# Driverless counterbalance forklift

**Who needs it and why**
- Warehouses and factories that move pallets on several shifts and can't find enough drivers.
- The truck fetches, carries and stacks pallets by itself, among people, with nothing but its forks under the load.

**Work**
- 2,000 kg at a 500 mm load centre, lifted 3,000 mm in at most 25 s.
- 1.5 m/s on the level; climbs 5% ramps laden.
- Corrects a load's position by at least 40 mm to either side while standing.
- Four hours between charges at 30 pallets an hour, each carried 50 m, with an empty return.

**Room**
- At most 3,100 mm long, 1,700 mm wide and 2,600 mm high with the forks down.
- Turns with a pallet inside a 3.3 m circle.
- At most 5,000 kg empty.

**Must fit**
- Pallets 1,200 x 800 x 144 mm, entered from the 800 mm side; the openings lie 72 to 300 mm from the middle.
- Forks to ISO 2328 class 2B.
- Our 48 V, 150 A charging station. Its field is centred 184 mm above the floor: two power faces 51 mm above and below the centre, two pilot faces 46 mm to either side. Full charge in at most 2.5 h.

**Safety and surroundings**
- ISO 3691-4: stops before it reaches a person.
- Without power, staff can lower the forks and tow the truck away.
- Dry, dusty halls.

**Making and cost**
- 200 a year.
- Build cost at most €45,000.
- The maker is a steel fabricator and machine builder, with no foundry and at most €30,000 for forming tools.

## Design

## The load hangs ahead of the wheels

Everything starts from the tipping moment. I measure x forward from the rear bumper. The fork face lies at 1,600 mm, so the rated load acts at 2,100.

| Choice | Taken | Rejected | Why |
|---|---|---|---|
| Load axle | beside the mast foot, x 1,385 | behind the mast, x 1,109 at most | the load's lever grows from 715 to 991 mm |
| Mast | two stages | one stage | the carriage's top rollers need rails up to 640 + 3,000 = 3,640 mm |
| Tilt hinge | high, cylinders at the foot | at the foot, cylinders above | the cylinders would take the front ballast's or the valves' room |
| Ballast | 24 steel slabs | one casting | no foundry; steel is also denser than iron |
| Large covers | vacuum-formed | injection-moulded | a mould for a metre-high shell would break the tool budget |

The truck weighs 4,400 kg. I estimate its empty centre of mass 560 mm behind the load axle. It then holds 4,400 x 0.56 = 2,460 kg m against 2,000 x 0.715 = 1,430 kg m, a ratio of 1.7. With the axle behind the mast, the same truck would hold 1,250 against 1,980 and tip.

The 5,000 kg limit makes lever arm worth more than mass, so the main stacks stand at the rear, round the drive wheel.

## One wheel drives and steers

A single rear wheel, 343 mm across, steers 90 degrees each way. The truck then turns about the middle of its load axle.

- **Load on it:** (2,460 - 1,430) / 1.025 = about 1,000 kg laden. Each load wheel carries about 2,700 kg, on a tyre rated for 3,400.
- **Drive:** a 5% ramp with 1.5% rolling resistance takes 6,400 x 9.81 x 0.065 x 0.1715 = 700 N m. The 6 kW motor gives 28 N m x 28 x 0.93 = about 725 N m.
- **Steering:** the empty truck puts 23.6 kN on the wheel. Scrubbing a 135 mm tyre at a grip of 0.6 takes 0.6 x 23,600 x 0.135 / 4 = 480 N m. A 50:1 gearbox and gears of 94 and 20 teeth give 640 N m.
- **Braking:** with the forks leading, the drive wheel is lightly loaded, so each load wheel has a 100 N m brake in its hub. I estimate 1.4 m to stop on the level, leaving out rolling resistance, and 2.4 m down the ramp with it. The scanners' stop field reaches 3 m beyond the load.

The slewing ring's recess and the steering motor's seat are cut in one set-up after welding, because they fix the gears' centres.

## Raising 3 m from a 2.2 m mast

The inner mast rises 1,500 mm, and two leaf chains double this at the carriage. The lowered rails end at 2,190 mm, which keeps the carriage's top rollers 50 mm inside them at full lift. From rails 200 mm shorter they would run out above 2,700 mm.

Two cylinders of 50 bore stand outside the rails and leave the middle free for hoses. A 200 mm stop tube in each makes up the length that the stroke doesn't need. With an estimated 425 kg of carriage and forks and 280 kg of inner mast, they push 2 x 2,425 x 9.81 + 280 x 9.81 = 50 kN. Over 3,927 mm2 that is 128 bar; their relief opens at 145. At 18 l/min the forks rise at 150 mm/s.

The mast hangs on two 50 mm trunnions. Load and mast tip it with about 22 kN m, and the tilt cylinders push 862 mm below: 25.5 kN, or 65 bar. Their stroke stops the mast about 4 degrees back and 2 forward. Each trunnion takes about 19 kN, 26 mm from its plate, which gives 40 MPa.

## Placing the pallet

The fork frame hangs on the carriage by two hooks and slides 50 mm each way on greased bronze. The load's moment presses about 44 kN on the upper and lower guides. With the weight, that makes 111 kN of contact and, at a friction of 0.12, 13 kN. The cylinder gives 23.5.

The forks latch at five settings. At 224 mm from the middle, a blade fills 163 to 285 mm of the pallet's opening, and its tip sensor reaches in to 143. A camera looks out between the forks.

## What each piece is made of

At 200 a year, cut plate and welding need no dedicated forming tools.

| Pieces | Material | Process and what it asks |
|---|---|---|
| Chassis plates | S235, S355 | laser- or flame-cut, welded; bearing seats bored afterwards |
| Ballast slabs | S235 | flame-cut flat, bolted in stacks |
| Outer rails | S355 | sawn mast channel; pin seats reamed after welding |
| Inner rails | 25MnV5 profile | bought cut and notched |
| Fork frame | S355, 45 mm | flame-cut; both lips milled |
| Axles, pins | C45 | turned |
| Sheaves | C45 | turned; tread induction-hardened, bearing seat ground last |
| Bushes, slide pads | phosphor bronze | turned; laser-cut |
| Rear shell, top cover | ABS, 4 mm | vacuum-formed, with draft and rounded edges |
| Column, head, small boxes | DC01 | laser-cut and bent |
| Power panel | aluminium | laser-cut, drilled |

Motors, gearbox, cylinders, forks, rollers, chains, scanners and controllers are bought.

## Energy, cables and hoses

One lift takes 3,927 mm2 x 1.5 m x 12.8 MPa = 75 kJ, and rolling 50 m out and back takes about 79 kJ. At 70% efficiency, 30 pallets an hour need 1.8 kWh; electronics add about 0.3. Four hours take 8.5 kWh of the battery's 14.4 (48 V, 300 Ah).

Hoses and the side-shift sensor's cable pass over a pulley on the left of the mast head, the other cables over one on the right. The cables to the forks are 7 mm thick, so the cable chain's 42 mm radius bends them at six diameters. Two fans draw air past the controllers and blow it through filters over the control tray.

## Building and servicing it

1. Weld the chassis, masts and carriage.
2. Fit load wheels, drive unit and tilt cylinders, then the ballast, before the mast goes on.
3. Fit hydraulics, battery and controls.
4. Nest the masts, bring the carriage in from below, and lower the mast onto its dowelled posts.
5. Fit forks, scanners, column and covers.

The doors lift out, and the battery leaves sideways onto a cart. A knob behind the right door lowers the forks, screws release all three brakes, and a towing eye lies behind the rear shell.

## Check against the brief

| Target | Verdict |
|---|---|
| 2,000 kg at 500 mm, 3,000 mm | open; tipping moment suffices and lift force is to be tested with friction, but at full lift the rollers can press the outer rails with about 650 MPa, above the 620 where they yield, so these need a harder steel |
| Lift in 25 s | met, 20 s |
| 1.5 m/s; 5% ramp | level met, with 1.5 of the motor's 6 kW; the ramp, at about 1.3 m/s, isn't shown for long climbs |
| 40 mm to either side | met, 50 |
| Four hours' work | to be tested; estimated to take 8.5 of 14.4 kWh. Driving and a full lift fill 87 of each pallet's 120 s, so the pace has to be worked out |
| 3,100 x 1,700 x 2,600 mm | met, 2,805 x 1,500 x 2,340 |
| 3.3 m circle | met, 2.97 m with the load shifted sideways |
| 5,000 kg | met, 4,400 |
| Pallet, ISO 2328, charging station | met, with a frame 407 mm high and contacts at 184, ±51 and ±46 mm; full charge in 300 / 150 = 2 h, plus a taper to be tested |
| ISO 3691-4 | to be tested; without rolling resistance the ramp stop takes 3.5 m, beyond the 3 m field, so speed down ramps must be cut |
| Lowering and towing without power | lowering met; towing missed, as nothing turns the drive wheel straight by hand. The steering motor needs a shaft end for a crank. A way in to it from the rear, under the controllers, and new places for its encoder and leads have to be worked out |
| Dust | to be tested; the traction motor's fan has no filter, so cooling with dusty fins has to be worked out |
| €45,000 | not costed until parts are quoted and hours counted; slabs, cut plate and formed covers serve it |
| €30,000 of tools | not costed; only the vacuum-formed covers need large tools, still to be quoted |

Open until changed, worked out, tested or answered by the buyer:

- The ramp leaves only 25 N m of rated torque in hand, on a guessed rolling resistance. The motor's heating must be worked out for the buyer's longest ramp.
- An evenly filled pallet has its centre at 600 mm. The same tipping moment then allows 1,750 kg. The computer weighs each load, and sets a heavier pallet down again unless its order states a centre within 500 mm. Do the buyer's evenly filled pallets weigh more?
- At full lift the masts' rollers are 530 mm apart and carry about 12.5 kN each. On rails 200 mm shorter they would be 330 mm apart and carry 20 kN, for which I estimate 775 MPa on the S355 outer rail, above the 620 or so where its 20 mm flange first yields. At 530 mm it is 775 x √(330 / 530) = about 610 MPa. A load shifted 50 mm sideways can add 15% to the force on one side, which makes about 650 MPa, and a forward tilt adds more. The outer rails need a harder steel, such as the inner rails' 25MnV5; track wear must then be tested. The truck drives at 0.3 m/s at most with the forks that high.
- The load wheels can't climb a 10 mm step from rest. That takes about 24 kN, and the drive peaks at 7. The buyer must say whether the routes have such sills.
- The raised mast crosses the lidar's view, so long trips are made with the forks below 200 mm. Navigation while stacking is to be tested.

The model below still has outer rails of S355 and a steering motor without a crank end, which hold up its release.

design.py (build123d, millimetres) builds the pieces and their assembly, and ends with product, the parts list, where each made piece names the folder of its shop programs. Part 1 of 6:

FILE: design.py
"""Autonomous counterbalance forklift, 2,000 kg to 3,000 mm. x runs from the bumper to the fork tips, y to the left, z up from the floor."""

import functools
import itertools
import math
from bisect import bisect

from build123d import *


BOTH = (1, -1)
FAR = (-3000, 3000)
CLEAR = {3: 3.4, 4: 4.5, 5: 5.5, 6: 6.6, 8: 9, 10: 11, 12: 13.5, 16: 17.5, 20: 22}
PITCH = {3: 0.5, 4: 0.7, 5: 0.8, 6: 1, 8: 1.25, 10: 1.5, 12: 1.75, 16: 2, 20: 2.5, 22: 1.5}
NUT_H = {6: 5.2, 8: 6.8, 16: 14.8, 20: 18}
CLINCH = {4: (5.4, 7.9, 2), 5: (6.4, 8.7, 2), 6: (8.7, 11, 4)}  # self-clinching nuts: shank, body and height

# ---- Chassis
BELLY, FLOOR_TOP, SKIN, BODY_HALF = 88, 108, 8, 484
INNER_HALF = BODY_HALF - SKIN
SKIRT_X, SKIRT_TOP, SKIRT_END = 65, 334, 250
SKIRT_PLAN = [(SKIRT_X, 285, 100), (135, 440, 74), (203, BODY_HALF, 74)]
BEAM_Y, BEAM_TOP = (BODY_HALF, 519), 228
REAR_WALL_X, MID_WALL_X, FRONT_WALL_X = (606, 621), (867, 887), 1072
FRONT_KNEE, FRONT_LEAN = 975, 16
SHELF_Z, SHELF_HALF, WEB_Y = (450, 480), 260, (245, 260)
COLUMN_SHELF_Z, TRAY_Z, DECK_Z = (1200, 1215), (1035, 1043), (266, 281)
DOOR_X, DOOR_Z, DOOR_GAP = (617, 877), (283, 1031), 1.5
LATCH_AT, LATCH_HOLE = (sum(DOOR_X) / 2, 955), (76, 104)
LATCH_SCREWS = [(a * 45, b * 42) for a in BOTH for b in BOTH]
LATCH_DEPTH, SPINDLE_RISE, SPINDLE, CAM_T = 22, 18, 8, 4
CATCH_Z, CATCH_T = 1000, 18
CATCH_SCREWS = [(INNER_HALF - 20, CATCH_Z + s * 12) for s in BOTH]
WINDOW_HALF, WINDOW_RISE, TRIM = 340, (105, 165), 4  # the front wall's way for hoses, cables and cooling air
POST_X, POST_Y, POST_TOP = (FRONT_WALL_X, 1222), (409, 454), 992
HOOD_X, HOOD_Y, HOOD_Z, HOOD_T, HOOD_BEND = (1247, 1402), (454, 586), (BELLY, 266), 15, 35
AXLE_X, WHEEL_D, WHEEL_W, HUB_D, AXLE_D = 1385, 230, 96, 190, 40
WHEEL_Y = sum(HOOD_Y) / 2
BEARING_D, BEARING_W, SPACER_W = 80, 30.2, 8  # double-row ball bearing 3208
JOURNAL_D, HOUSING_D, AXLE_SEAT = AXLE_D + 0.016, BEARING_D - 0.02, AXLE_D + 0.05  # m5, N7, and F8 so that an axle can be drawn
BEARING_REACH, AXLE_PLAY, AXLE_HEAD = WHEEL_W / 2 - 5, 0.03, 50  # a load wheel's axle stands still, so it is a sliding fit in its bearings
HUB_POCKET, HUB_POCKET_FLOOR, DISC_T, WHEEL_BRAKE_PCD = (100, 160), 12, 12, 130  # the brake in each load wheel
MAGNET_L, ROTOR_T, BRAKE_PLATE_T, BRAKE_AIR, BRAKE_TURN, STATOR_TAP = 32, 4, 4, 0.2, 135, 12
END_FLOAT, END_WASHER, PINION_WASHER, PIN_WASHER, PIN_SHIM, COVER_WASHER = 0.5, (17, 45, 6), (10.5, 28, 4), (10.5, 30, 2.5), (25.1, 35, 1), (6.4, 14, 1.2)  # washers: bore, outside and thickness

# ---- Counterweights
FRONT_SLAB, FRONT_SLABS, FRONT_SLAB_TOP = 40, 4, 790
FLOOR_SLAB, FLOOR_SLABS, FLOOR_SLAB_X, REAR_SLAB, REAR_SLABS = 50, 3, (625, 863), 100, 6
FRONT_BOLTS = [(s * 300, z) for s in BOTH for z in (400, 700)]
FLOOR_BOLTS = [(x, s * 300) for x in (680, 775) for s in BOTH]
REAR_RODS = [(260, 330), (540, 400)]
SHELF_SLAB, SHELF_SLABS, DUCT_SLABS, SHELF_BOLTS = 50, 5, 3, [(200, 200), (200, -200), (540, 200)]

# ---- Drive and steering
STEER_X, DRIVE_D, DRIVE_W, SWING_R = 360, 343, 135, 230
MODULE, RING_TEETH, PINION_TEETH, RING_Z, RING_BORE = 4, 94, 20, (380, 405), 216
PINION_ANGLE, PINION_REACH = -45, MODULE * (RING_TEETH + PINION_TEETH) / 2
BACKLASH, PINION_Z, PINION_W, PINION_BORE, KEY_W, KEY_TO = 0.3, RING_Z[0] - 2, 29, 25, 8, 15.8
KEYWAY_W = KEY_W + 0.09  # D10, the sliding fit of DIN 6885; the end screw clamps the pinion to the shaft's shoulder
LAYSHAFT_Y, HELICAL_RATIO, BEVEL_RATIO = 110, 4, 7
MOTOR_Z, BRAKE_TOP, MOTOR_SPIGOT, FINS, FIN_R, FIN_Z = (410, 740), 795, (110, 4), 24, 112, (455, 725)
SLEW_D, SLEW_RECESS, SHELF_BORE, STEER_SPIGOT, SEAT_PLAY = 380, 3, 260, 70, 0.06
STEER_STOP, STOP_LUG_W, STOP_LUG_R, STOP_LUG_Z, STOP_LUG_SCREWS = 95, 30, 227, (360, RING_Z[0]), [(-163, s * 22) for s in BOTH]

# ---- Covers
WALL, SEAM_X, SEAM_GAP, COVER_HALF, COVER_DRAFT, SHOULDER_Y = 4, 466, 2, 495, 1.5, 440
SHELL_X, SHELL_Z, SHELL_FOOT = 70, 300, 338
SHELL_BOW, SHELL_LEAN, SHELL_NOSE, SHELL_TURN = 2250, 23.5, 150, 87
BOW_LENGTH = SHELL_BOW * math.radians(SHELL_LEAN)
# Along the crown: length, half width of the flat, depths of cheek and shoulder, reach of the side, two blends, half width of the recess
SHELL_ROWS = [(0, 290, 70, 138, 330, 26, 24, 212), (300, 296, 61, 119, 290, 25, 22, 243), (620, 312, 41, 90, 225, 22, 18, 272),
              (920, 335, 19, 58, 138, 18, 14, 292), (1100, 345, 0, 24, 130, 10, 9, 300), (1240, 345, 0, 22, 130, 8, 8, 300)]
SHELL_EDGE = [(235, SHELL_FOOT - 4), (327, SHELL_FOOT + 2, 70), (330, 700, 2000), (346, 940, 2000), (378, 1250, 75), (SEAM_X + 20, 1254)]
RECESS, RECESS_FOOT, RECESS_CORNER, SHELL_SCREW_Y, SHELL_SCREW_Z, CUP_X = 20, 255, 40, 170, 405, 82
SLEEVE_L, TONGUE_T, TONGUE_ALONG, TONGUE_DIP, GLUE_LINE = WALL + 0.3, 2, (1110, 1160), 8, 0.12
TOOLING_HOLES = [(s * 200, 1000) for s in BOTH]
ARCH_X, ARCH_TOP, ARCH_R, COVER_CHAMFER, COVER_LIP, LIP_R = 355, 1292, 2750, 22, 38, 2600
COVER_FOOT, WELL_Z, WELL_END, WELL_HALF = 1176, 1270, 612, 300
STOP_AT, TOP_LATCH_AT, COVER_SCREW_Y, COVER_SCREW_RISE = (512, 393), (513, 229), 250, 224
PANEL_T = 2

# ---- Bumper, scanners and charging plate
BUMPER_X, BUMPER_HALF, BUMPER_R, BUMPER_T, BUMPER_FOOT, EDGE_T = (25, 957), 538, 85, 4, 55, 25
BUMPER_SCREWS, EDGE_LEAD = [(105, 220), (240, 450), (560, 460), (920, 460)], (70, 74)
REAR_SCANNER, REAR_SCANNER_TURN, REAR_SCANNER_TOP, HOOD_TOP = (91, 486), 38, 205, 230
FRONT_SCANNER, FRONT_SCANNER_TURN, FRONT_SCANNER_TOP = (1420, 680), -38, 187
SCANNER_SCREWS, SCANNER_LEAD_Z, SHEET, THICK_SHEET = [(-20, 0), (20, 0)], 180, 3, 4
SCANNER_HALF, CAGE_T, GUARD_POST_AT = 30, 2, (-30, -54)  # the post stands in the scanner's blind sector
GUARD_Z, GUARD_BAND, GUARD_PLATE_Y = (75, 241), 160, (HOOD_Y[1], 601)
GUARD_PLAN = [(1258, GUARD_PLATE_Y[1]), (1258, 646, 4), (1391, 750, 4), (1500, 742, 55), (1504, 606)]
GUARD_SCREWS = [(1318, 106), (1318, 128), (1318, 150)]
CHARGE_Z, CHARGE_PLATE_X, CHARGE_BLOCK_X, CHARGE_CHAMFER, CONTACT_T = 184, (59, SKIRT_X), (43, 59), 3, 6
CHARGE_SCREWS = [(s * 158, z) for s in BOTH for z in (129, 308)]
BLOCK_SCREWS = [(s * 91, CHARGE_Z) for s in BOTH]
POWER_RISE, POWER_SCREW_Y, PILOT_Y, PILOT_SCREW_Y = 51, 79, 46, 22
TERMINAL_SEAT = 14
BOX_X, BOX_Y, BOX_Z, BOX_T, WIRE_AT, WIRE_HOLE = (1191, 1407), (-586, -468), (280, 600), 2, (1388, -532), 30  # it tilts with the mast, clear of the wheel hood
BOX_SCREWS, PILLAR_L, BOX_SLOTS, BOX_BEND = [(1213, 578), (1213, 310)], 108, [(-540, 573), (-540, 450)], 8
BOX_WALL_T, BOX_WAY, ARM_X, ARM_Z, ARM_H, WIRE_SCREWS, WIRE_Z = 8, (1236, 440), (1329, 1344), (335, 560), 40, [(1310, 450 + s * 65) for s in BOTH], 545
BOX_WALL_Y, ARM_SCREWS = (BOX_Y[1] - BOX_WALL_T, BOX_Y[1]), [(sum(ARM_X) / 2, s * 11) for s in BOTH]

# ---- Column, console and head
COLUMN_X, COLUMN_Z, COLUMN_HALF, COLUMN_DEPTH, COLUMN_WINDOW_Z = 468, (1227, 2179), (122, 84), (126, 88), 1830
FOOT_SCREWS = [(x, s * 145) for x in (480, 580) for s in BOTH]
SIGNAL_Z, CONSOLE_Z, CONSOLE_HALF, CONSOLE_HIGH, CONSOLE_DEEP, CONSOLE_SLOPE = 2069, 1582, (226, 206), 400, 82, 5.4
CONSOLE_WALL, CONSOLE_DRAFT, BEZEL_H, SCREEN_RISE, BUTTON_RISE, BUTTON_PITCH = 3, 3, 5, 38, -158, 45
SCREEN_SCREWS = [(a * 135, SCREEN_RISE + b * 60) for a in BOTH for b in BOTH]
BACK_SCREWS = [(s * 60, CONSOLE_Z + k * 130) for s in BOTH for k in BOTH]
CONSOLE_SCREW_Y, CONSOLE_SCREW_RISE, CONSOLE_GAP, WINDOW = 112, 30, 0.5, (254, 172)
FLANGE_INSET = CONSOLE_WALL + 0.1
COLUMN_NOTCH = (COLUMN_X + COLUMN_DEPTH[0] + 1, COLUMN_HALF[0] + 2)
HEAD_X, HEAD_HALF, HEAD_Z, HEAD_KNEE, HEAD_FRONT, HEAD_DROP = (335, 662), 225, (2167, 2294), 425, 590, 32
HEAD_FLOOR, HEAD_GAP = COLUMN_Z[1] + 4, 0.5  # gap: from the band to the front and to the lid, a side
HEAD_SCREWS, LIDAR_X, LIDAR_Z, STAND_HALF = [(399, s * 112) for s in BOTH], 506, (2224, 2340), 76
LIDAR_SCREWS = [(LIDAR_X + a * 35, b * 61) for a in BOTH for b in BOTH]
SPEAKER_AT, CAMERA_Z, CAMERA_SCREW_Y, SPOT_Z, SIDE_SPOT_X = (-103, 2228), 2256, 28, 2200, 490

# ---- Mast
PIVOT_X, PIVOT_Z, TRUNNION_D, BUSH_D, BLOCK_BOLTS, BLOCK_SINK = 1145, 1046, 50, 60, (1090, 1200), 18
RAIL_X, RAIL_Y, RAIL_Z, RAIL_T = (1224, 1344), (326, 383), (60, 2185), 20
BEAM_X, FLANGE_Y, RAIL_WEB_Y, INNER_TOP = (1254, 1374), (266, 358), (306, 318), 2190
STROKE, OVERRUN, ROLLER_D, ROLLER_TREAD, ROLLER_W, STUB_D, ROLLER_PLAY = 1500, 5, 79.4, 35, 38.5, 35, 0.5
TOP_ROLLER_Z, RAIL_NOTCH_Z, FOOT_ROLLER_Z, CARRIAGE_ROLLERS_Z = 2135, 2090, 105, (90, 640)
STUB_JOURNAL, ROLLER_BORE_L, PIN_SEAT, BOSS_X, BOSS_T = STUB_D + 0.016, 30, 40, (1280, 1374), 12  # m5; the top roller's pin sits in the web and its boss
PIN_PLAY, HUB_SLOT, TONGUE_PLAY = 0.04, (22, 8, 4), 0.2  # the slot in a roller's hub: length, width and depth
STUB_PILOT, DIMPLE, TRUNNION_SEAT, DOWEL = (20, 8), 3, TRUNNION_D + 0.05, (12, 14, 10)  # dowel: across, in the post, in the block
BLEED_Z = 2038
BUSH_L, GREASE_AT = 40, (POST_Y[1] - POST_Y[0]) / 2
TRUNNION_PLATE_T, THRUST_D, THRUST_PLAY = 20, 80, 0.3
TIE_T, FOOT_TIE_Z, LOWER_TIE_Z, UPPER_TIE_Z = 35, 105, 1140, 1819
CROWN_X, CROWN_HALF, CROWN_Z = 1087, 447, (2106, 2181)
RAM_AT, RAM_D, RAM_BORE, RAM_ROD, RAM_PISTON, RAM_Z, STRAP_Z = (1284, 416), 63, 50, 36, 240, (190, 2050), (1800, 1836)  # the piston's length includes a stop tube of 200
RAM_SPIGOT, RAM_FOOT_Z, RAM_FOOT_W, FOOT_GUSSET_T, FOOT_GUSSET_X = 40, (150, 175), 90, 12, 30
PIPE_D, PIPE_WALL, PIPE_X, PIPE_Y, PIPE_Z, PORT_Z, TEE_Y = 12, 1.5, (1165, 1304), 462, 1195, (630, 670), -290
TEE_SEAT, TEE_NUT = 18, (20, 36)  # from the tee's middle: the pipes' ends, and the union nuts
PIPE_CLAMP_Y, PIPE_CAP_H, PIPE_CLAMP_HOLES = 235, 12, [(s * 10.5, 0) for s in BOTH]
SHEAVE_AT, CHAIN_Y, CHAIN_R, HANGER_T = (1185, 1985), 236, 62, 35
HARD_TREAD_W, TREAD_FILLET = 26, 1  # the sheave's hardened track, and the corners beside it
SEAT_RELIEF_D, SEAT_RELIEF_W = 80.6, 2  # behind the sheave's ground bearing seat
HANGER_Y = [CHAIN_Y + BEARING_W / 2 + SPACER_W + t for t in (0, HANGER_T)]
HOSE_PULLEY_W, CABLE_PULLEY_W, HOSE_PULLEY_R, CABLE_PULLEY_R, PULLEY_Y, GROOVE = 84, 42, 86, 74, 218, 9
HOSE_D, HOSE_Y, CABLE_Y = 10, (186, 146), (-186, -197, -208)
CABLE_D = 7  # the three flexing leads that run through the cable chain
AXLE_COLLAR, STAY_T, STAY_X = (3.5, 6), 6, (1122, 1150)  # collar: room beyond a pulley's width, and thickness
STAY_Y = CHAIN_Y - BEARING_W / 2 - HOSE_PULLEY_W - sum(AXLE_COLLAR)
STAY_SCREWS = [(sum(STAY_X) / 2, STAY_Y - reach) for reach in (32, 58)]
LOWER_TIE_X, CLAMP_X, CLAMP_REACH, CLAMP_H = 1113, 1312, 33, 48
CLAMPS_Y, CLAMP_HOLES, WALL_CLAMP_Z = (sum(HOSE_Y) / 2, CABLE_Y[1]), [(0, s * 32) for s in BOTH], 600
CLAMP_SCREWS_Y = [y + v for y in CLAMPS_Y for _, v in CLAMP_HOLES]
INCLINE_SCREWS = [(1148, s * 28) for s in BOTH]
LUG_RISE, LUG_T, LUG_GAP, PIN_D = 40, 15, 31, 25
TILT_Y, TILT_X, TILT_Z = 250, (850, 1155), (FLOOR_TOP + LUG_RISE, FOOT_TIE_Z + TIE_T + LUG_RISE)  # the pins on the floor and on the mast
TILT_RUN = Vector(TILT_X[1] - TILT_X[0], 0, TILT_Z[1] - TILT_Z[0])
TILT_STROKE, TILT_OUT, TILT_BAY_X, TILT_BAY_Y, TILT_BAY_TOP = 93, 31, 812, (130, 345), 240  # out: the stroke used with the mast upright; the bay gives room for the rear pin
EYE_D, EYE_W, CYLINDER_BASE, PISTON_L, GLAND_L, PORTS_OUT = 48, 30, (30, 50), 30, 40, 43  # the tilt and shift cylinders, from the rear eye
TILT_PIN_L = 2 * LUG_T + LUG_GAP + END_FLOAT

# ---- Carriage and forks: ISO 2328 class 2B, 407 high over lips of 16 with faces of 20 degrees, its lower edge 152 above the underside of the blades
FORK_Y, FORK_W, FORK_T, FORK_TOP, FORK_TIP, TIP_T, TIP_SENSOR_X = 324, 122, 40, 55, 2805, 16, 2694
FORK_DROP, FRAME_HIGH, LIP, LIP_H, LIP_ANGLE, NOTCH_W = 152, 407, 16, 13, 20, 16
FRAME_X, FRAME_HALF, FRAME_FOOT_HALF, FRAME_WINDOW_Y = (1515, 1560), 588, 400, (200, 300)
CAMERA_HALF, CAMERA_WINDOW_Z, CAMERA_WAY = 45, (305, 450), (1528, 0)  # the pallet camera looks out between the forks at all their settings
FRAME_Z = (FORK_TOP - FORK_T + FORK_DROP + LIP_H, FORK_TOP - FORK_T + FORK_DROP + FRAME_HIGH - LIP_H)  # the seats behind the lips
FORK_SETTINGS, FORK_PIN_X, FORK_HOOK_TOP = [FORK_Y + 50 * k for k in range(-3, 2)], 1549, FRAME_Z[1] + 43
CONDUIT_D, CONDUIT_WALL, CONDUIT_BEND, CONDUIT_X, CONDUIT_Z, CLIP_REACH, EYE_HALF = 14, 1.5, 35, 1568, (44, 585), 15, 36
CHEEK_Y, BAR_HALF, UPPER_BAR_Z, LOWER_BAR_Z = (236, 261), 420, (380, 500), (180, 300)
UPPER_BAR_X, LOWER_BAR_X = (1465.5, 1505.5), (1467, 1507)  # the upper bar stands back by the play of the hooks
CARRIAGE_MID, ANCHOR_BAR_Z = (LOWER_BAR_Z[1] + UPPER_BAR_Z[0]) / 2, (150, 175)
SHIFT, SHIFT_X, SHIFT_EYES, SHIFT_LUG_W, SHIFT_LUG_H, LUG_BOLT_SINK = 50, 1440, 330, 80, 60, 17  # eyes: from pin to pin with the forks centred
SHIFT_PINS_Y, SHIFT_SLOT_X = (CHEEK_Y[0] - LUG_RISE, CHEEK_Y[0] - LUG_RISE - SHIFT_EYES), SHIFT_X + EYE_D / 2 + 4
HOOK_Y, HOOK_L, HOOK_BAR, HOOK_TOP, HOOK_CORNER, LOWER_HOOK_Y, LOWER_HOOK_T, LOWER_HOOK_X = 200, 240, 78, 548, 4, 345, 40, 1445
STRIP_L, STRIP_W, STRIP_T, STRIP_PITCH, BACK_STRIP_Z, WEAR = 340, 28, 8, 280, 484, 2  # the screws of strips and pads lie the wear allowance under their faces
PAD_Y, UPPER_PAD_Z, LOWER_PAD_Z, PAD_PITCH, GREASE_WAY = 290, 465, 210, 70, 4
REST_TOP, REST_BAR_Z, REST_T, REST_PITCH, REST_BOLTS = 1101, 748, 10, 150, [(1536, 395), (1536, 520)]
CHAIN_TRAY_Z, CHAIN_TRAY_SCREWS, CHAIN_SCREWS = (612, 617), [(1436, s * sum(CHEEK_Y) / 2) for s in BOTH], [(1390, -380), (1390, -120)]
CHAIN_PATH = [(1398, -90), (1398, -510, 52), (1506, -510, 52), (1506, -330)]
DRIVER_SCREWS = [(-410, 535), (-450, 535)]
DRIVER_TOP, TAB_X, TAB_SCREWS = 728, 1440, [(-424, 700), (-438, 700)]

# ---- Electrics: centre, then length, width and height
POWER_PANEL_Z, POWER_PANEL_T = (830, 1192), 10
PANEL_SCREWS = [(s * 243, z) for s in BOTH for z in (842, 1005)]
ON_PANEL = {"Traction controller": ((-127, 1103), (205, 165, 85)), "Pump controller": ((127, 1103), (205, 165, 85)), "Steering controller": ((-135, 920), (150, 130, 60)),
            "Contactor": ((20, 925), (70, 90, 95)), "Second contactor": ((150, 880), (70, 90, 95)), "Main fuse": ((160, 960), (90, 40, 40)), "Steering fuse": ((20, 993), (50, 30, 40)),
            "Precharge relay": ((140, 1002), (50, 28, 40))}
ON_TRAY = {"Computer": ((735, -235), (170, 200, 60)), "Safety controller": ((735, -30), (160, 110, 100)), "Network switch": ((735, 100), (110, 50, 90)),
           "Converter": ((735, 230), (160, 100, 60)), "Converter fuse": ((805, 153), (50, 30, 40))}
VALVE_AT, VALVE_SIZE, LOWERING_KNOB = (0, 900), (200, 150, 64), (-70, 45)  # in a bay of its own, ahead of the middle bulkhead and below the tray
UNIT_SIZES = {**{name: size for name, (_, size) in {**ON_PANEL, **ON_TRAY}.items()}, "Valve block": VALVE_SIZE}
HOSE_WAY_Y, HOSE_WAY_Z, HOSE_HOLE, TRAY_X, TRAY_RIM, FAN_T = 240, (790, 900), 26, (623, 915), 1140, 35
BOARD_AT, BOARD_SIZE, BOARD_HOLES = (790, 385), (100, 140), [(a * 44, b * 64) for a in BOTH for b in BOTH]
BOARD_PLUGS, PLUG_PITCH = {"supply": (-20, 60), "bus": (-20, -60), "valves": (36, 27), "lamps": (36, -24)}, 5.08
TRAY_SCREWS = [(633, s * 400) for s in BOTH] + [(sum(MID_WALL_X) / 2, s * 450) for s in BOTH]
FAN_AT, FAN_SCREWS = (400, 1125), [(a * 52.5, b * 52.5) for a in BOTH for b in BOTH]
BULKHEAD_TOP, SEAL_T, COLUMN_WAY, SLIT = 1264, 17, (28, 1243), 6  # the top cover squeezes the foam to 12
SLOT_Y, SLOT_Z, SLOT_ROWS = (265, 325), (1070, 1185), (1172, 1128, 1150)
DUCT_X, DUCT_HALF, FAN_PLATE_X, MOTOR_FAN_Z = 175, 80, (167, 173), 560
TANK_SCREWS = [(y, z) for y in (-440, -295) for z in (765, 1045)]
PUMP_SCREWS = [(y, z) for y in (280, 455) for z in (880, 1020)]
PUMP_AT = (500, 368)
GEAR_PUMP_SCREWS = [(PUMP_AT[0] + s * 50, PUMP_AT[1]) for s in BOTH]
BATTERY_X, BATTERY_HALF, BATTERY_Z = (630, 862), 400, (DOOR_Z[0], 760)
TRAY_WAYS, CHARGE_WAY, WALL_WAY_Z, GUARD_WAY, GROMMET_HOLE, TRAY_HOLE = [(735, 153), (735, -110)], (140, 90), (280, 350), (1276, 620), 14, 16
BATTERY_SCREWS = [(x, s * 420) for x in (660, 832) for s in BOTH]

EX, EY, EZ = Vector(1, 0, 0), Vector(0, 1, 0), Vector(0, 0, 1)
AXES = {"x": EX, "y": EY, "z": EZ}
CUT, KEEP = Mode.SUBTRACT, Mode.INTERSECT


# ======================================================================== Sketches and features

def sin(a):
    return math.sin(math.radians(a))


def cos(a):
    return math.cos(math.radians(a))


def tan(a):
    return math.tan(math.radians(a))


def about(middle, size):
    return middle - size / 2, middle + size / 2


def circle_of(count, d, start=0):
    return [(d / 2 * cos(start + 360 * k / count), d / 2 * sin(start + 360 * k / count)) for k in range(count)]


def spot(axis, level, place):
    """The point at a level along an axis; place is (y, z), (x, z) or (x, y)."""
    u, v = place[:2]
    return Vector({"x": (level, u, v), "y": (u, level, v), "z": (u, v, level)}[axis])


def toward(point, way):
    return Location(Plane(Vector(point), z_dir=way))


def left_and_right(half, across=1):
    """An outline from its half; across names the coordinate that changes sign."""
    return half + [tuple(-v if k == across else v for k, v in enumerate(c)) for c in half[::-1]]


def rounded_edges(points, radii, closed=True):
    """Lines through the points, with an arc at each corner that has a radius."""
    runs = []
    for k, (p, r) in enumerate(zip(points, radii)):
        if not r:
            runs.append([p])
            continue
        a, b = (points[k - 1] - p).normalized(), (points[(k + 1) % len(points)] - p).normalized()
        half = a.get_angle(b) / 2
        runs.append([p + a * (r / tan(half)), p + (a + b).normalized() * (r / sin(half) - r), p + b * (r / tan(half))])
    edges = []
    for run, following in zip(runs, runs[1:] + runs[:closed]):
        if len(run) == 3:
            edges.append(Edge.make_three_point_arc(*run))
        if (following[0] - run[-1]).length > 1e-6:
            edges.append(Edge.make_line(run[-1], following[0]))
    return edges


def sketch(axis, level, corners):
    """A face from corners (u, v) or (u, v, radius)."""
    return Face(Wire(rounded_edges([spot(axis, level, c) for c in corners], [c[2] if len(c) > 2 else 0 for c in corners])))


def rectangle(u, v, r=0):
    return [(u[0], v[0], r), (u[1], v[0], r), (u[1], v[1], r), (u[0], v[1], r)]


def prism(axis, span, corners, mode=Mode.ADD):
    extrude(sketch(axis, span[0], corners), span[1] - span[0], dir=AXES[axis], mode=mode)


def block(x, y, z, r=0, mode=Mode.ADD):
    prism("z", z, rectangle(x, y, r), mode)


def rounds(axis, span, d, places=((0, 0),), mode=Mode.ADD):
    low, high = sorted(span)
    add([Solid.make_cylinder(d / 2, high - low, Plane(spot(axis, low, p), z_dir=AXES[axis])) for p in places], mode=mode)


def holes(axis, span, d, places=((0, 0),)):
    rounds(axis, span, d, places, CUT)


def blind_holes(axis, face, depth, d, places):
    """Tapped holes from a face; a negative depth goes against the axis."""
    holes(axis, (face, face + depth), d, places)


def countersunk(axis, face, depth, size, places, sunk=0):
    """Clearance holes for ISO 10642 screws, whose heads lie sunk under the face."""
    holes(axis, (face, face + depth), CLEAR[size], places)
    way = AXES[axis] * math.copysign(1, depth)
    add([Solid.make_cone(1.12 * size + sunk, 0.12 * size, size + sunk, Plane(spot(axis, face, p), z_dir=way)) for p in places], mode=CUT)


def turned(profile, mode=Mode.ADD):
    """A profile of (radius, z) revolved about z."""
    revolve(sketch("y", 0, profile), Axis.Z, mode=mode)


def sleeve(bore, outside, span, edge=0.5):
    """The profile of a ring with broken edges."""
    (a, b), r, R = span, bore / 2, outside / 2
    return [(r + edge, a), (R - edge, a), (R, a + edge), (R, b - edge), (R - edge, b), (r + edge, b), (r, b - edge), (r, a + edge)]


def shifted(path, by):
    """An open path moved to its left; its radii follow."""
    points = [Vector(c[:2]) for c in path]
    ways = [(b - a).normalized() for a, b in zip(points, points[1:])]
    out = []
    for c, p, a, b in zip(path, points, ways[:1] + ways, ways + ways[-1:]):
        q = p + EZ.cross(a + b) * (by / (1 + a.dot(b)))
        out.append((q.X, q.Y, c[2] - math.copysign(1, a.cross(b).Z) * by if len(c) > 2 and c[2] else 0))
    return out


def bent(path, t):
    """The section of a sheet that lies to the left of a path; the path's radii are those of its own face."""
    return list(path) + shifted(path, t)[::-1]


def flange(plane, a, b, angle, radius, t, outline):
    """Bends a flange off the edge a-b of a sheet that lies on the plane, left of that edge. outline: (along the edge, out from the bend)."""
    a, b = plane.from_local_coords(a), plane.from_local_coords(b)
    edge, length = Plane(a, x_dir=(b - a).normalized(), z_dir=plane.z_dir), (b - a).length
    hinge = Axis((0, 0, t + radius if angle > 0 else -radius), (-math.copysign(1, angle), 0, 0))
    add(edge * Solid.revolve(sketch("y", 0, rectangle((0, length), (0, t))), abs(angle), hinge))
    leaf = sketch("z", 0, [(0, 0), *[(c[0], -c[1], *c[2:]) for c in outline], (length, 0)])
    add(edge * Solid.extrude(leaf, EZ * t).rotate(hinge, abs(angle)))


def blended(corners, blends, inset=0):
    """A closed outline, anticlockwise, each corner eased over its blend length, moved in by inset."""
    points = [Vector(p) for p in corners]
    ways = [(b - a).normalized() for a, b in zip(points, points[1:] + points[:1])]
    ins = [EZ.cross(w) for w in ways]
    runs = []
    for k, (p, e) in enumerate(zip(points, blends)):
        mitre = p + (ins[k - 1] + ins[k]) * (inset / (1 + ins[k - 1].dot(ins[k])))
        runs.append([p - ways[k - 1] * e + ins[k - 1] * inset, mitre, p + ways[k] * e + ins[k] * inset] if e else [mitre])
    edges = []
    for run, following in zip(runs, runs[1:] + runs[:1]):
        edges += ([Edge.make_bezier(*run)] if len(run) > 1 else []) + [Edge.make_line(run[-1], following[0])]
    return Wire(edges)


def gear_face(teeth, level):
    """An involute spur gear of 20 degrees with a tooth on +x."""
    pitch = MODULE * teeth / 2
    base, tip, root = pitch * cos(20), pitch + MODULE, pitch - 1.25 * MODULE

    def half_angle(r):
        roll = math.acos(min(base / r, 1))
        return math.degrees((math.pi * MODULE / 2 - BACKLASH) / (2 * pitch) + tan(20) - math.radians(20) - math.tan(roll) + roll)

    def at(r, a):
        return Vector(r * cos(a), r * sin(a), level)

    foot, step, edges = max(base, pitch - MODULE), 360 / teeth, []
    flank = [foot, (foot + pitch) / 2, pitch, (pitch + tip) / 2, tip]
    for k in range(teeth):
        rising, falling = ([at(r, k * step + s * half_angle(r)) for r in flank] for s in (-1, 1))
        down, up = ([at(foot, (k + 0.5) * step + s * (step / 2 - half_angle(foot))),
                     *[at(root + rise, (k + 0.5) * step + s * math.degrees(half_gap / root)) for rise, half_gap in ((0.4, 1.66), (0, 0.85))]] for s in (-1, 1))
        edges += [Edge.make_spline(rising), Edge.make_three_point_arc(rising[-1], at(tip, k * step), falling[-1]), Edge.make_spline(falling[::-1]),
                  Edge.make_three_point_arc(*down), Edge.make_line(down[-1], up[-1]), Edge.make_three_point_arc(*up[::-1])]
    return Face(Wire(edges))


def other_hand(part):
    with BuildPart() as p:
        add(part.mirror(Plane.XZ))
    return p.part


PINION_AT = (STEER_X + PINION_REACH * cos(PINION_ANGLE), PINION_REACH * sin(PINION_ANGLE))
SLEW_BOLTS, RING_BOLTS, MOTOR_BOLTS = circle_of(8, 344, 22.5), circle_of(8, 258, 157.5)[:6], circle_of(4, 195, 45)
ENCODER_SCREWS = circle_of(2, 70, 90)
DISC_SCREWS, STATOR_HOLES, RELEASE_HOLES = circle_of(4, WHEEL_BRAKE_PCD), circle_of(12, WHEEL_BRAKE_PCD, -45)[:4], circle_of(2, WHEEL_BRAKE_PCD, 90)
STATOR_SCREWS, BRAKE_LEAD = ([(AXLE_X + u, WHEEL_D / 2 + v) for u, v in places] for places in (circle_of(12, WHEEL_BRAKE_PCD, BRAKE_TURN - 45)[:4], circle_of(1, WHEEL_BRAKE_PCD, 195)))
STEER_BOLTS, BRAKE_BOLTS, WHEEL_BOLTS = circle_of(4, 128), circle_of(3, 132), circle_of(5, 110, 90)
REAR_SCANNERS = [Pos(REAR_SCANNER[0], s * REAR_SCANNER[1], 0) * Rot(0, 0, 90 + s * (REAR_SCANNER_TURN - 90)) for s in BOTH]
FRONT_SCANNERS = [Pos(FRONT_SCANNER[0], s * FRONT_SCANNER[1], 0) * Rot(0, 0, 90 + s * (FRONT_SCANNER_TURN - 90)) for s in BOTH]
FRONT_PLANE = Plane((FRONT_WALL_X, 0, FRONT_KNEE), x_dir=EY, z_dir=(cos(FRONT_LEAN), 0, sin(FRONT_LEAN)))


def moved(places, by):
    return [(u + by[0], v + by[1]) for u, v in places]


def each_side(places):
    return [(u, s * v) for s in BOTH for u, v in places]


# ======================================================================== Chassis

def make_floor():
    with BuildPart() as p:
        skirt = shifted([(SKIRT_X, 0), *SKIRT_PLAN, (SKIRT_END, BODY_HALF)], -SKIN)[1:-1]
        prism("z", (BELLY, FLOOR_TOP), left_and_right(skirt + [(FRONT_WALL_X, INNER_HALF)]))
        holes("z", FAR, 2 * SWING_R, [(STEER_X, 0)])
        holes("z", FAR, 100, [PINION_AT])
        holes("z", FAR, CLEAR[20], FLOOR_BOLTS)
        holes("z", FAR, CLEAR[20], each_side(REAR_RODS))
        holes("z", FAR, 8, each_side(BUMPER_SCREWS))
    return p.part


def make_skirt():
    with BuildPart() as p:
        prism("z", (BELLY, SKIRT_TOP), bent(left_and_right([(SKIRT_END, BODY_HALF), *SKIRT_PLAN[::-1]]), SKIN))
        prism("x", (0, 100), rectangle((-105, 105), about(CHARGE_Z, 134), 10), CUT)
        holes("x", (0, 100), 8, CHARGE_SCREWS)
        add([at * Solid.make_cylinder(7, 60, Plane((0, -40, SCANNER_LEAD_Z), z_dir=-EY)) for at in REAR_SCANNERS], mode=CUT)
    return p.part


def make_side_panel():
    with BuildPart() as p:
        rear = [(430, 1254), (385, 1235), (345, 1170), (315, 1000), (295, 700), (290, 400), (SKIRT_END, SKIRT_TOP), (SKIRT_END, BELLY)]
        front = [(1130, BELLY), (1130, 400, 3000), (1106, 760, 3000), (1056, 1140, 60), (1020, COVER_FOOT - 2), (1002, COVER_FOOT - 2), (998, 1184), (735, 1240, 2700)]
        prism("y", about(0, SKIN), rear + front)
        prism("y", FAR, rectangle(DOOR_X, DOOR_Z, 6), CUT)
    return p.part


def make_side_beam():
    with BuildPart() as p:
        prism("y", about(0, BEAM_Y[1] - BEAM_Y[0]), [(372, BELLY), (HOOD_X[0], BELLY), (HOOD_X[0], BEAM_TOP), (1050, BEAM_TOP, 4000), (620, 262, 2500), (338, 309, 24), (348, 130, 120)])
    return p.part


def bulkhead_top(rise):
    """The left half of the rear bulkhead's top edge, which follows the top cover."""
    return [(INNER_HALF, BULKHEAD_TOP - 15 + rise), (SHOULDER_Y - 4, BULKHEAD_TOP + rise, 40)]


def column_way():
    half, z = COLUMN_WAY
    return rectangle((-half, half), (z - 12, BULKHEAD_TOP + 6), 5)


def make_rear_bulkhead():
    """Parts the fans' suction side from their pressure side; foam closes its top and its cable slots."""
    with BuildPart() as p:
        prism("x", REAR_WALL_X, left_and_right([(INNER_HALF, FLOOR_TOP), *bulkhead_top(0)], 0))
        prism("x", FAR, rectangle((-200, 200), (760, 820), 15), CUT)
        prism("x", FAR, column_way(), CUT)
        for s in BOTH:
            prism("x", FAR, rectangle([s * y for y in SLOT_Y], SLOT_Z, 8), CUT)
            holes("x", FAR, 112, [(s * FAN_AT[0], FAN_AT[1])])
            holes("x", FAR, 4, moved(FAN_SCREWS, (s * FAN_AT[0], FAN_AT[1])))
        holes("x", FAR, 8, PANEL_SCREWS + TANK_SCREWS + PUMP_SCREWS)
        holes("x", FAR, HOSE_HOLE, [(s * HOSE_WAY_Y, HOSE_WAY_Z[0]) for s in BOTH])
    return p.part


def make_top_seal():
    """Between the rear bulkhead and the top cover; the column's leads lie in a slit of its tongue."""
    with BuildPart() as p:
        prism("x", REAR_WALL_X, left_and_right(bulkhead_top(0)[::-1] + bulkhead_top(SEAL_T), 0))
        prism("x", REAR_WALL_X, column_way())
        prism("x", FAR, rectangle((-COLUMN_WAY[0] - 1, COLUMN_WAY[0] - 6), about(COLUMN_WAY[1], SLIT + 1)), CUT)
    return p.part


def make_slot_seal():
    """Fills a cable slot of the rear bulkhead; the leads are laid into its slits from the side."""
    with BuildPart() as p:
        prism("x", about(0, REAR_WALL_X[1] - REAR_WALL_X[0]), rectangle(SLOT_Y, SLOT_Z, 8))
        for z in SLOT_ROWS:
            prism("x", FAR, rectangle((0, SLOT_Y[1] - 10), about(z, SLIT)), CUT)
    return p.part


def make_middle_bulkhead():
    with BuildPart() as p:
        prism("x", MID_WALL_X, rectangle(about(0, 2 * INNER_HALF), (FLOOR_TOP, TRAY_Z[0])))
        for s in BOTH:
            prism("x", FAR, rectangle([s * y for y in TILT_BAY_Y], (0, TILT_BAY_TOP), 20), CUT)
        holes("x", FAR, 56, moved([LOWERING_KNOB], VALVE_AT))
        holes("x", FAR, 20, FRONT_BOLTS)
        holes("x", FAR, HOSE_HOLE, [(s * HOSE_WAY_Y, HOSE_WAY_Z[1]) for s in BOTH])
        holes("x", FAR, 5, moved(unit_holes("Valve block"), VALVE_AT))
        blind_holes("x", MID_WALL_X[0], 12, 4, [(s * y, z) for s in BOTH for y, z in CATCH_SCREWS])
        blind_holes("z", TRAY_Z[0], -20, 8, TRAY_SCREWS[2:])
    return p.part


def window_outline(grow):
    return rectangle(about(0, 2 * (WINDOW_HALF + grow)), (WINDOW_RISE[0] - grow, WINDOW_RISE[1] + grow), 15 + grow)


def make_edge_trim():
    """Keeps the hoses off the cut edge of the front wall's window."""
    with BuildPart() as p:
        prism("z", (-SKIN, 0), window_outline(0))
        for span in ((-SKIN - 2, -SKIN), (0, 2)):
            prism("z", span, window_outline(1.5))
        prism("z", FAR, window_outline(-TRIM), CUT)
    return p.part


def make_front_wall():
    with BuildPart() as p:
        rise = COVER_SCREW_RISE + 13
        top = FRONT_PLANE.from_local_coords((0, rise))
        prism("y", about(0, 2 * INNER_HALF), bent([(FRONT_WALL_X, FLOOR_TOP), (FRONT_WALL_X, FRONT_KNEE, 24), (top.X, top.Z)], SKIN))
        cuts = [window_outline(0), *[rectangle((s * 430, s * 500), (rise - 26, rise + 10)) for s in BOTH]]
        add([FRONT_PLANE * Solid.extrude(sketch("z", 5, c), EZ * -20) for c in cuts], mode=CUT)
        add([FRONT_PLANE * Solid.make_cylinder(3, 20, Plane((s * COVER_SCREW_Y, COVER_SCREW_RISE, -15))) for s in BOTH], mode=CUT)
        prism("x", FAR, [(-350, 0), (350, 0), (350, 255, 20), (-350, 255, 20)], CUT)
        holes("x", FAR, 40, FRONT_BOLTS)
        holes("x", FAR, 6, [(s * TILT_Y + v, WALL_CLAMP_Z) for s in BOTH for _, v in CLAMP_HOLES])
        for s in BOTH:
            prism("x", FAR, rectangle((s * 445, s * 500), WALL_WAY_Z, 8), CUT)
    return p.part


def make_front_deck():
    with BuildPart() as p:
        block((MID_WALL_X[1], FRONT_WALL_X - SKIN), about(0, 2 * INNER_HALF), DECK_Z)
    return p.part


def make_drive_web():
    with BuildPart() as p:
        prism("y", about(0, WEB_Y[1] - WEB_Y[0]), rectangle((170, REAR_WALL_X[0]), (FLOOR_TOP, SHELF_Z[0])))
    return p.part


def make_drive_shelf():
    """The recess for the slewing ring and the seat of the steering motor are machined in one set-up after welding; they fix the centres of the gears."""
    with BuildPart() as p:
        prism("z", SHELF_Z, left_and_right([(CUP_X + WALL + 4, 205), (160, SHELF_HALF), (REAR_WALL_X[0], SHELF_HALF)]))
        holes("z", FAR, SHELF_BORE, [(STEER_X, 0)])
        blind_holes("z", SHELF_Z[0], SLEW_RECESS, SLEW_D + SEAT_PLAY, [(STEER_X, 0)])
        holes("z", FAR, STEER_SPIGOT + SEAT_PLAY, [PINION_AT])
        holes("z", FAR, 46, each_side([CHARGE_WAY]))
        holes("z", FAR, CLEAR[12], moved(SLEW_BOLTS, (STEER_X, 0)))
        holes("z", FAR, 8, moved(STEER_BOLTS, PINION_AT))
        holes("z", FAR, 20, SHELF_BOLTS)
    return p.part

def make_steering_stop():
    """About the steering axis. Its face lies along the side of the stop lug at full lock, outside the sweep of the gearbox."""
    with BuildPart() as p:
        face = [(STOP_LUG_W / 2 / sin(STEER_STOP) + y * tan(STEER_STOP - 90), y) for y in (210, WEB_Y[0])]
        prism("z", about(0, STOP_LUG_Z[1] - STOP_LUG_Z[0]), [face[0], (55, 210), (90, WEB_Y[0]), face[1]])
    return p.part


def make_shell_lug():
    """Holds the rear shell. With the shell off, its middle hole is the towing eye."""
    with BuildPart() as p:
        prism("x", (CUP_X + SLEEVE_L, CUP_X + SLEEVE_L + 10), [(-200, SHELF_Z[0]), (-200, 385, 10), (200, 385, 10), (200, SHELF_Z[0])])
        holes("x", FAR, 6, [(s * SHELL_SCREW_Y, SHELL_SCREW_Z) for s in BOTH])
        holes("x", FAR, 28, [(0, SHELF_Z[0] - 30)])
    return p.part


def make_fan_plate():
    """Closes the duct through the shelf weights, and carries the traction motor's fan."""
    with BuildPart() as p:
        half, top = DUCT_HALF + 12, SHELF_Z[1] + DUCT_SLABS * SHELF_SLAB + 12
        prism("x", FAN_PLATE_X, left_and_right([(half, SHELF_Z[1]), (half, top, 8)], 0))
        holes("x", FAR, 112, [(0, MOTOR_FAN_Z)])
        holes("x", FAR, 4, moved(FAN_SCREWS, (0, MOTOR_FAN_Z)))
    return p.part


def make_column_shelf():
    with BuildPart() as p:
        block((445, REAR_WALL_X[0]), about(0, 2 * INNER_HALF), COLUMN_SHELF_Z)
        block((490, 570), (-70, 70), FAR, 15, CUT)
        holes("z", FAR, 10, FOOT_SCREWS)
        holes("z", FAR, 44, each_side([STOP_AT]))
    return p.part


def make_tray_ledge():
    with BuildPart() as p:
        block((REAR_WALL_X[1], REAR_WALL_X[1] + 25), (-420, 420), (TRAY_Z[0] - 15, TRAY_Z[0]))
        holes("z", FAR, 8, TRAY_SCREWS[:2])
    return p.part


def make_mast_post():
    with BuildPart() as p:
        prism("y", about(0, POST_Y[1] - POST_Y[0]), [(POST_X[0], BELLY), (1198, BELLY), (1198, 260, 200), (POST_X[1], 560, 200), (POST_X[1], POST_TOP), (POST_X[0], POST_TOP)])
        blind_holes("z", POST_TOP, -40, 16, [(x, 0) for x in BLOCK_BOLTS])
        blind_holes("z", POST_TOP, -DOWEL[1] - 4, DOWEL[0], [(PIVOT_X, 0)])  # the tops of both posts are milled level after welding
    return p.part


def make_post_spacer():
    with BuildPart() as p:
        prism("y", about(0, BODY_HALF - POST_Y[1]), rectangle((1130, HOOD_X[0]), (BELLY, BEAM_TOP)))
    return p.part


def make_wheel_hood():
    with BuildPart() as p:
        prism("y", about(0, HOOD_Y[1] - HOOD_Y[0]), bent([(HOOD_X[1], HOOD_Z[1]), (HOOD_X[0], HOOD_Z[1], HOOD_BEND + HOOD_T), (HOOD_X[0], HOOD_Z[0])], HOOD_T))
    return p.part


def wheel_cheek_outline():
    x, z = HOOD_X[0] + HOOD_T, HOOD_Z[1] - HOOD_T
    return [(x, HOOD_Z[0]), (1340, HOOD_Z[0], 40), (AXLE_X, 62, 45), (1440, 100, 45), (HOOD_X[1], z), (x, z, HOOD_BEND + 1)]


def make_wheel_cheek():
    """The outer one; the head of the axle slides through it."""
    with BuildPart() as p:
        prism("y", about(0, HOOD_T), wheel_cheek_outline())
        holes("y", FAR, AXLE_HEAD, [(AXLE_X, WHEEL_D / 2)])
        holes("y", FAR, 10, GUARD_SCREWS)
    return p.part


def brake_cheek(side):
    """The inner one; the bearings are clamped against it, and it carries the brake."""
    with BuildPart() as p:
        prism("y", about(0, HOOD_T), wheel_cheek_outline())
        holes("y", FAR, AXLE_D, [(AXLE_X, WHEEL_D / 2)])
        countersunk("y", -side * HOOD_T / 2, side * HOOD_T, 8, STATOR_SCREWS)
        holes("y", FAR, 7, BRAKE_LEAD)
    return p.part


def make_left_brake_cheek():
    return brake_cheek(1)


def make_right_brake_cheek():
    return brake_cheek(-1)


def make_tilt_lug():
    with BuildPart() as p:
        prism("y", about(0, LUG_T), [(-28, -LUG_RISE), (28, -LUG_RISE), (28, 27, 26), (-28, 27, 26)])
        holes("y", FAR, PIN_D)
    return p.part


BOX_WALL_SCREWS = [q for z in ARM_Z for q in moved(ARM_SCREWS, (0, z))]


def make_box_arm():
    """Reaches from the right outer rail past the lift cylinder; two of them carry the height encoder's box."""
    with BuildPart() as p:
        block(ARM_X, (BOX_Y[1], -RAIL_Y[1]), about(0, ARM_H))
        blind_holes("y", BOX_Y[1], 17, 6, ARM_SCREWS)
    return p.part


def make_box_wall():
    with BuildPart() as p:
        prism("y", BOX_WALL_Y, rectangle((BOX_X[0] + 3, BOX_X[1] - 3), (BOX_Z[0], BOX_Z[1] - 3), BOX_BEND - 3))
        holes("y", FAR, 6, WIRE_SCREWS)
        holes("y", FAR, CLEAR[6], BOX_WALL_SCREWS)
        holes("y", FAR, TRAY_HOLE, [BOX_WAY])
    return p.part


def make_pillar():
    with BuildPart() as p:
        rounds("z", (0, PILLAR_L), 14)
        blind_holes("z", PILLAR_L, -14, 5, [(0, 0)])
    return p.part


def make_box_cover():
    """The outer side and the front."""
    with BuildPart() as p:
        back, top = BOX_X[0] + BOX_T, BOX_Z[1] - BOX_T
        prism("z", (BOX_Z[0], top), bent([(back, BOX_Y[0]), (BOX_X[1], BOX_Y[0], 2 * BOX_T), (BOX_X[1], BOX_Y[1] - 1)], BOX_T))
        prism("y", FAR, [(back, BOX_Z[0]), (1500, BOX_Z[0]), (1500, top), (back, top, BOX_BEND - BOX_T)], KEEP)
        holes("y", (BOX_Y[0], BOX_Y[0] + 5), CLEAR[5], BOX_SCREWS)
    return p.part


def make_box_top():
    """The top and the back."""
    with BuildPart() as p:
        prism("y", (BOX_Y[0], BOX_Y[1] - 1), bent([(BOX_X[1], BOX_Z[1]), (BOX_X[0], BOX_Z[1], BOX_BEND), (BOX_X[0], BOX_Z[0])], BOX_T))
        prism("z", FAR, [(1100, 0), (1100, BOX_Y[0]), (BOX_X[1], BOX_Y[0], 2 * BOX_T), (BOX_X[1], 0)], KEEP)
        holes("z", FAR, WIRE_HOLE, [WIRE_AT])
        for y, z in BOX_SLOTS:
            prism("x", FAR, rectangle(about(y, 18), about(z, 6), 3), CUT)
    return p.part


# ---- Counterweights

def make_front_weight():
    with BuildPart() as p:
        prism("x", (0, FRONT_SLAB), rectangle((-470, 470), (DECK_Z[1], FRONT_SLAB_TOP), 25))
        holes("x", FAR, CLEAR[20], FRONT_BOLTS)
        holes("x", FAR, 60, [(0, FRONT_SLAB_TOP - 70)])
    return p.part


def make_floor_weight():
    with BuildPart() as p:
        block(FLOOR_SLAB_X, (-455, 455), (0, FLOOR_SLAB), 25)
        for s in BOTH:
            block((TILT_BAY_X, MID_WALL_X[1]), [s * y for y in TILT_BAY_Y], FAR, 10, CUT)
        holes("z", FAR, CLEAR[20], FLOOR_BOLTS)
    return p.part


def make_battery_deck():
    with BuildPart() as p:
        block(FLOOR_SLAB_X, (-455, 455), (FLOOR_TOP + FLOOR_SLABS * FLOOR_SLAB, BATTERY_Z[0]), 25)
        holes("z", FAR, 20, FLOOR_BOLTS)
        holes("z", FAR, 10, BATTERY_SCREWS)
    return p.part


def make_rear_weight():
    with BuildPart() as p:
        prism("z", about(0, REAR_SLAB), [(596, 270, 15), (596, 466, 15), (265, 466, 30), (205, 408, 30), (165, 270, 15)])
        holes("z", FAR, CLEAR[20], REAR_RODS)
    return p.part


def make_shelf_weight():
    """Lies round the traction motor, over the braked wheel. It is open at the steering motor, and a key reaches the slewing ring's bolts through it."""
    with BuildPart() as p:
        rear = left_and_right([(DUCT_X, 122, 12), (145, 122, 8), (145, 235, 15), (170, 255, 15)])
        prism("z", (0, SHELF_SLAB), rear[:4] + [(596, 255, 15), (596, -45, 10), (405, -45), (405, -255, 10)] + rear[4:])
        holes("z", FAR, SHELF_BORE, [(STEER_X, 0)])
        holes("z", FAR, 24, moved(SLEW_BOLTS[:6], (STEER_X, 0)))
        holes("z", FAR, CLEAR[20], SHELF_BOLTS)
    return p.part


def make_duct_weight():
    """The lower shelf weights: open at the rear, where the fan blows into the motor's well, and shut toward the steering motor."""
    with BuildPart() as p:
        add(make_shelf_weight())
        with Locations((STEER_X, 0, 0)):
            Cylinder(SHELF_BORE / 2 + 20, SHELF_SLAB, align=(Align.CENTER, Align.CENTER, Align.MIN))
        holes("z", FAR, SHELF_BORE, [(STEER_X, 0)])
        block((0, STEER_X), about(0, 2 * DUCT_HALF), FAR, mode=CUT)
    return p.part


# ---- Load wheels

def wheel_hub_blank():
    with BuildPart() as p:
        w, seat, r = WHEEL_W / 2, BEARING_REACH - BEARING_W, HOUSING_D / 2
        turned(left_and_right([(36, seat), (r, seat), (r, w - 1), (r + 1, w), (HUB_D / 2 - 1, w), (HUB_D / 2, w - 1)]))
    return p.part


def make_wheel_hub():
    with BuildPart() as p:
        add(wheel_hub_blank())
        turned(rectangle([d / 2 for d in HUB_POCKET], (-WHEEL_W, HUB_POCKET_FLOOR)), CUT)  # for the brake
        countersunk("z", WHEEL_W / 2, -WHEEL_W, 8, DISC_SCREWS)
    return p.part


STATOR_BACK = HOOD_Y[0] + HOOD_T - WHEEL_Y


ROTORS_AT = [STATOR_BACK + MAGNET_L + BRAKE_AIR + k * (ROTOR_T + BRAKE_PLATE_T + 2 * BRAKE_AIR) for k in range(2)]
BRAKE_BORE, BRAKE_D, FRICTION_D = HUB_POCKET[0] + 4, HUB_POCKET[1] - 4, (116, 148)


def make_wheel_brake():
    """Magnet, springs and armature, with the middle and the end plate, drawn as one"""
    with BuildPart() as p:
        end = ROTORS_AT[1] + ROTOR_T + BRAKE_AIR + BRAKE_PLATE_T
        turned(sleeve(BRAKE_BORE, BRAKE_D, (STATOR_BACK, end), 1))
        holes("z", (STATOR_BACK + MAGNET_L, end), FRICTION_D[0])
        for z in ROTORS_AT:
            holes("z", (z - BRAKE_AIR, z + ROTOR_T + BRAKE_AIR), FRICTION_D[1] + 2)
        blind_holes("z", STATOR_BACK, STATOR_TAP, 8, STATOR_HOLES)
        blind_holes("z", STATOR_BACK, MAGNET_L - 2, 6, RELEASE_HOLES)  # two release screws draw the armature back for towing; they pass outside the cheek
    return p.part


def make_brake_disc():
    """The flange, its splined sleeve and the two lined rotors that slide on it, drawn as one"""
    with BuildPart() as p:
        turned(sleeve(BRAKE_BORE, HUB_POCKET[1] - 0.3, (HUB_POCKET_FLOOR - DISC_T, HUB_POCKET_FLOOR), 1))
        holes("z", FAR, 8, DISC_SCREWS)
        turned(rectangle((BRAKE_BORE / 2, FRICTION_D[0] / 2 - 1), (ROTORS_AT[0], HUB_POCKET_FLOOR - 1)))
        for z in ROTORS_AT:
            turned(rectangle((BRAKE_BORE / 2, FRICTION_D[1] / 2), (z, z + ROTOR_T)))
    return p.part


def make_tyre():
    with BuildPart() as p:
        turned(left_and_right([(HUB_D / 2 + 0.03, WHEEL_W / 2), (WHEEL_D / 2, WHEEL_W / 2, 6)]))
    return p.part


def make_bearing_outer():
    with BuildPart() as p:
        turned(left_and_right([(32, 8), (32, BEARING_W / 2), (BEARING_D / 2, BEARING_W / 2, 1)]))
    return p.part


def make_bearing_inner():
    """The inner ring; its two rows of balls are drawn as one with it"""
    with BuildPart() as p:
        turned(left_and_right([(AXLE_D / 2, BEARING_W / 2, 1), (26, BEARING_W / 2), (26, 13), (31.97, 13)]))
    return p.part


def make_bearing_spacer():
    with BuildPart() as p:
        turned(sleeve(AXLE_D + 0.3, 50, (0, SPACER_W)))
    return p.part


def make_ring_spacer():
    """Between the inner rings of a load wheel, so that the axle's bolt doesn't load the balls."""
    with BuildPart() as p:
        turned(sleeve(AXLE_D + 0.3, 50, about(0, 2 * (BEARING_REACH - BEARING_W))))
    return p.part


def make_wheel_axle():
    """z = 0 is its shoulder, which clamps rings and spacers to the inner cheek; a bar in the cross hole holds it while its bolt is tightened."""
    with BuildPart() as p:
        r, head, length = (AXLE_D - AXLE_PLAY) / 2, (AXLE_HEAD - AXLE_PLAY) / 2, WHEEL_Y + BEARING_REACH - HOOD_Y[0] - END_FLOAT
        turned([(0, -length), (r - 1, -length), (r, 1 - length), (r, 0), (head - 0.5, 0), (head, 0.5), (head, 34), (head - 1, 35), (0, 35)])
        blind_holes("z", -length, 28, 16, [(0, 0)])
        holes("y", FAR, 6, [(0, 28)])
    return p.part


def make_washer(bore, outside, t):
    with BuildPart() as p:
        turned(rectangle((bore / 2, outside / 2), (0, t)))
    return p.part
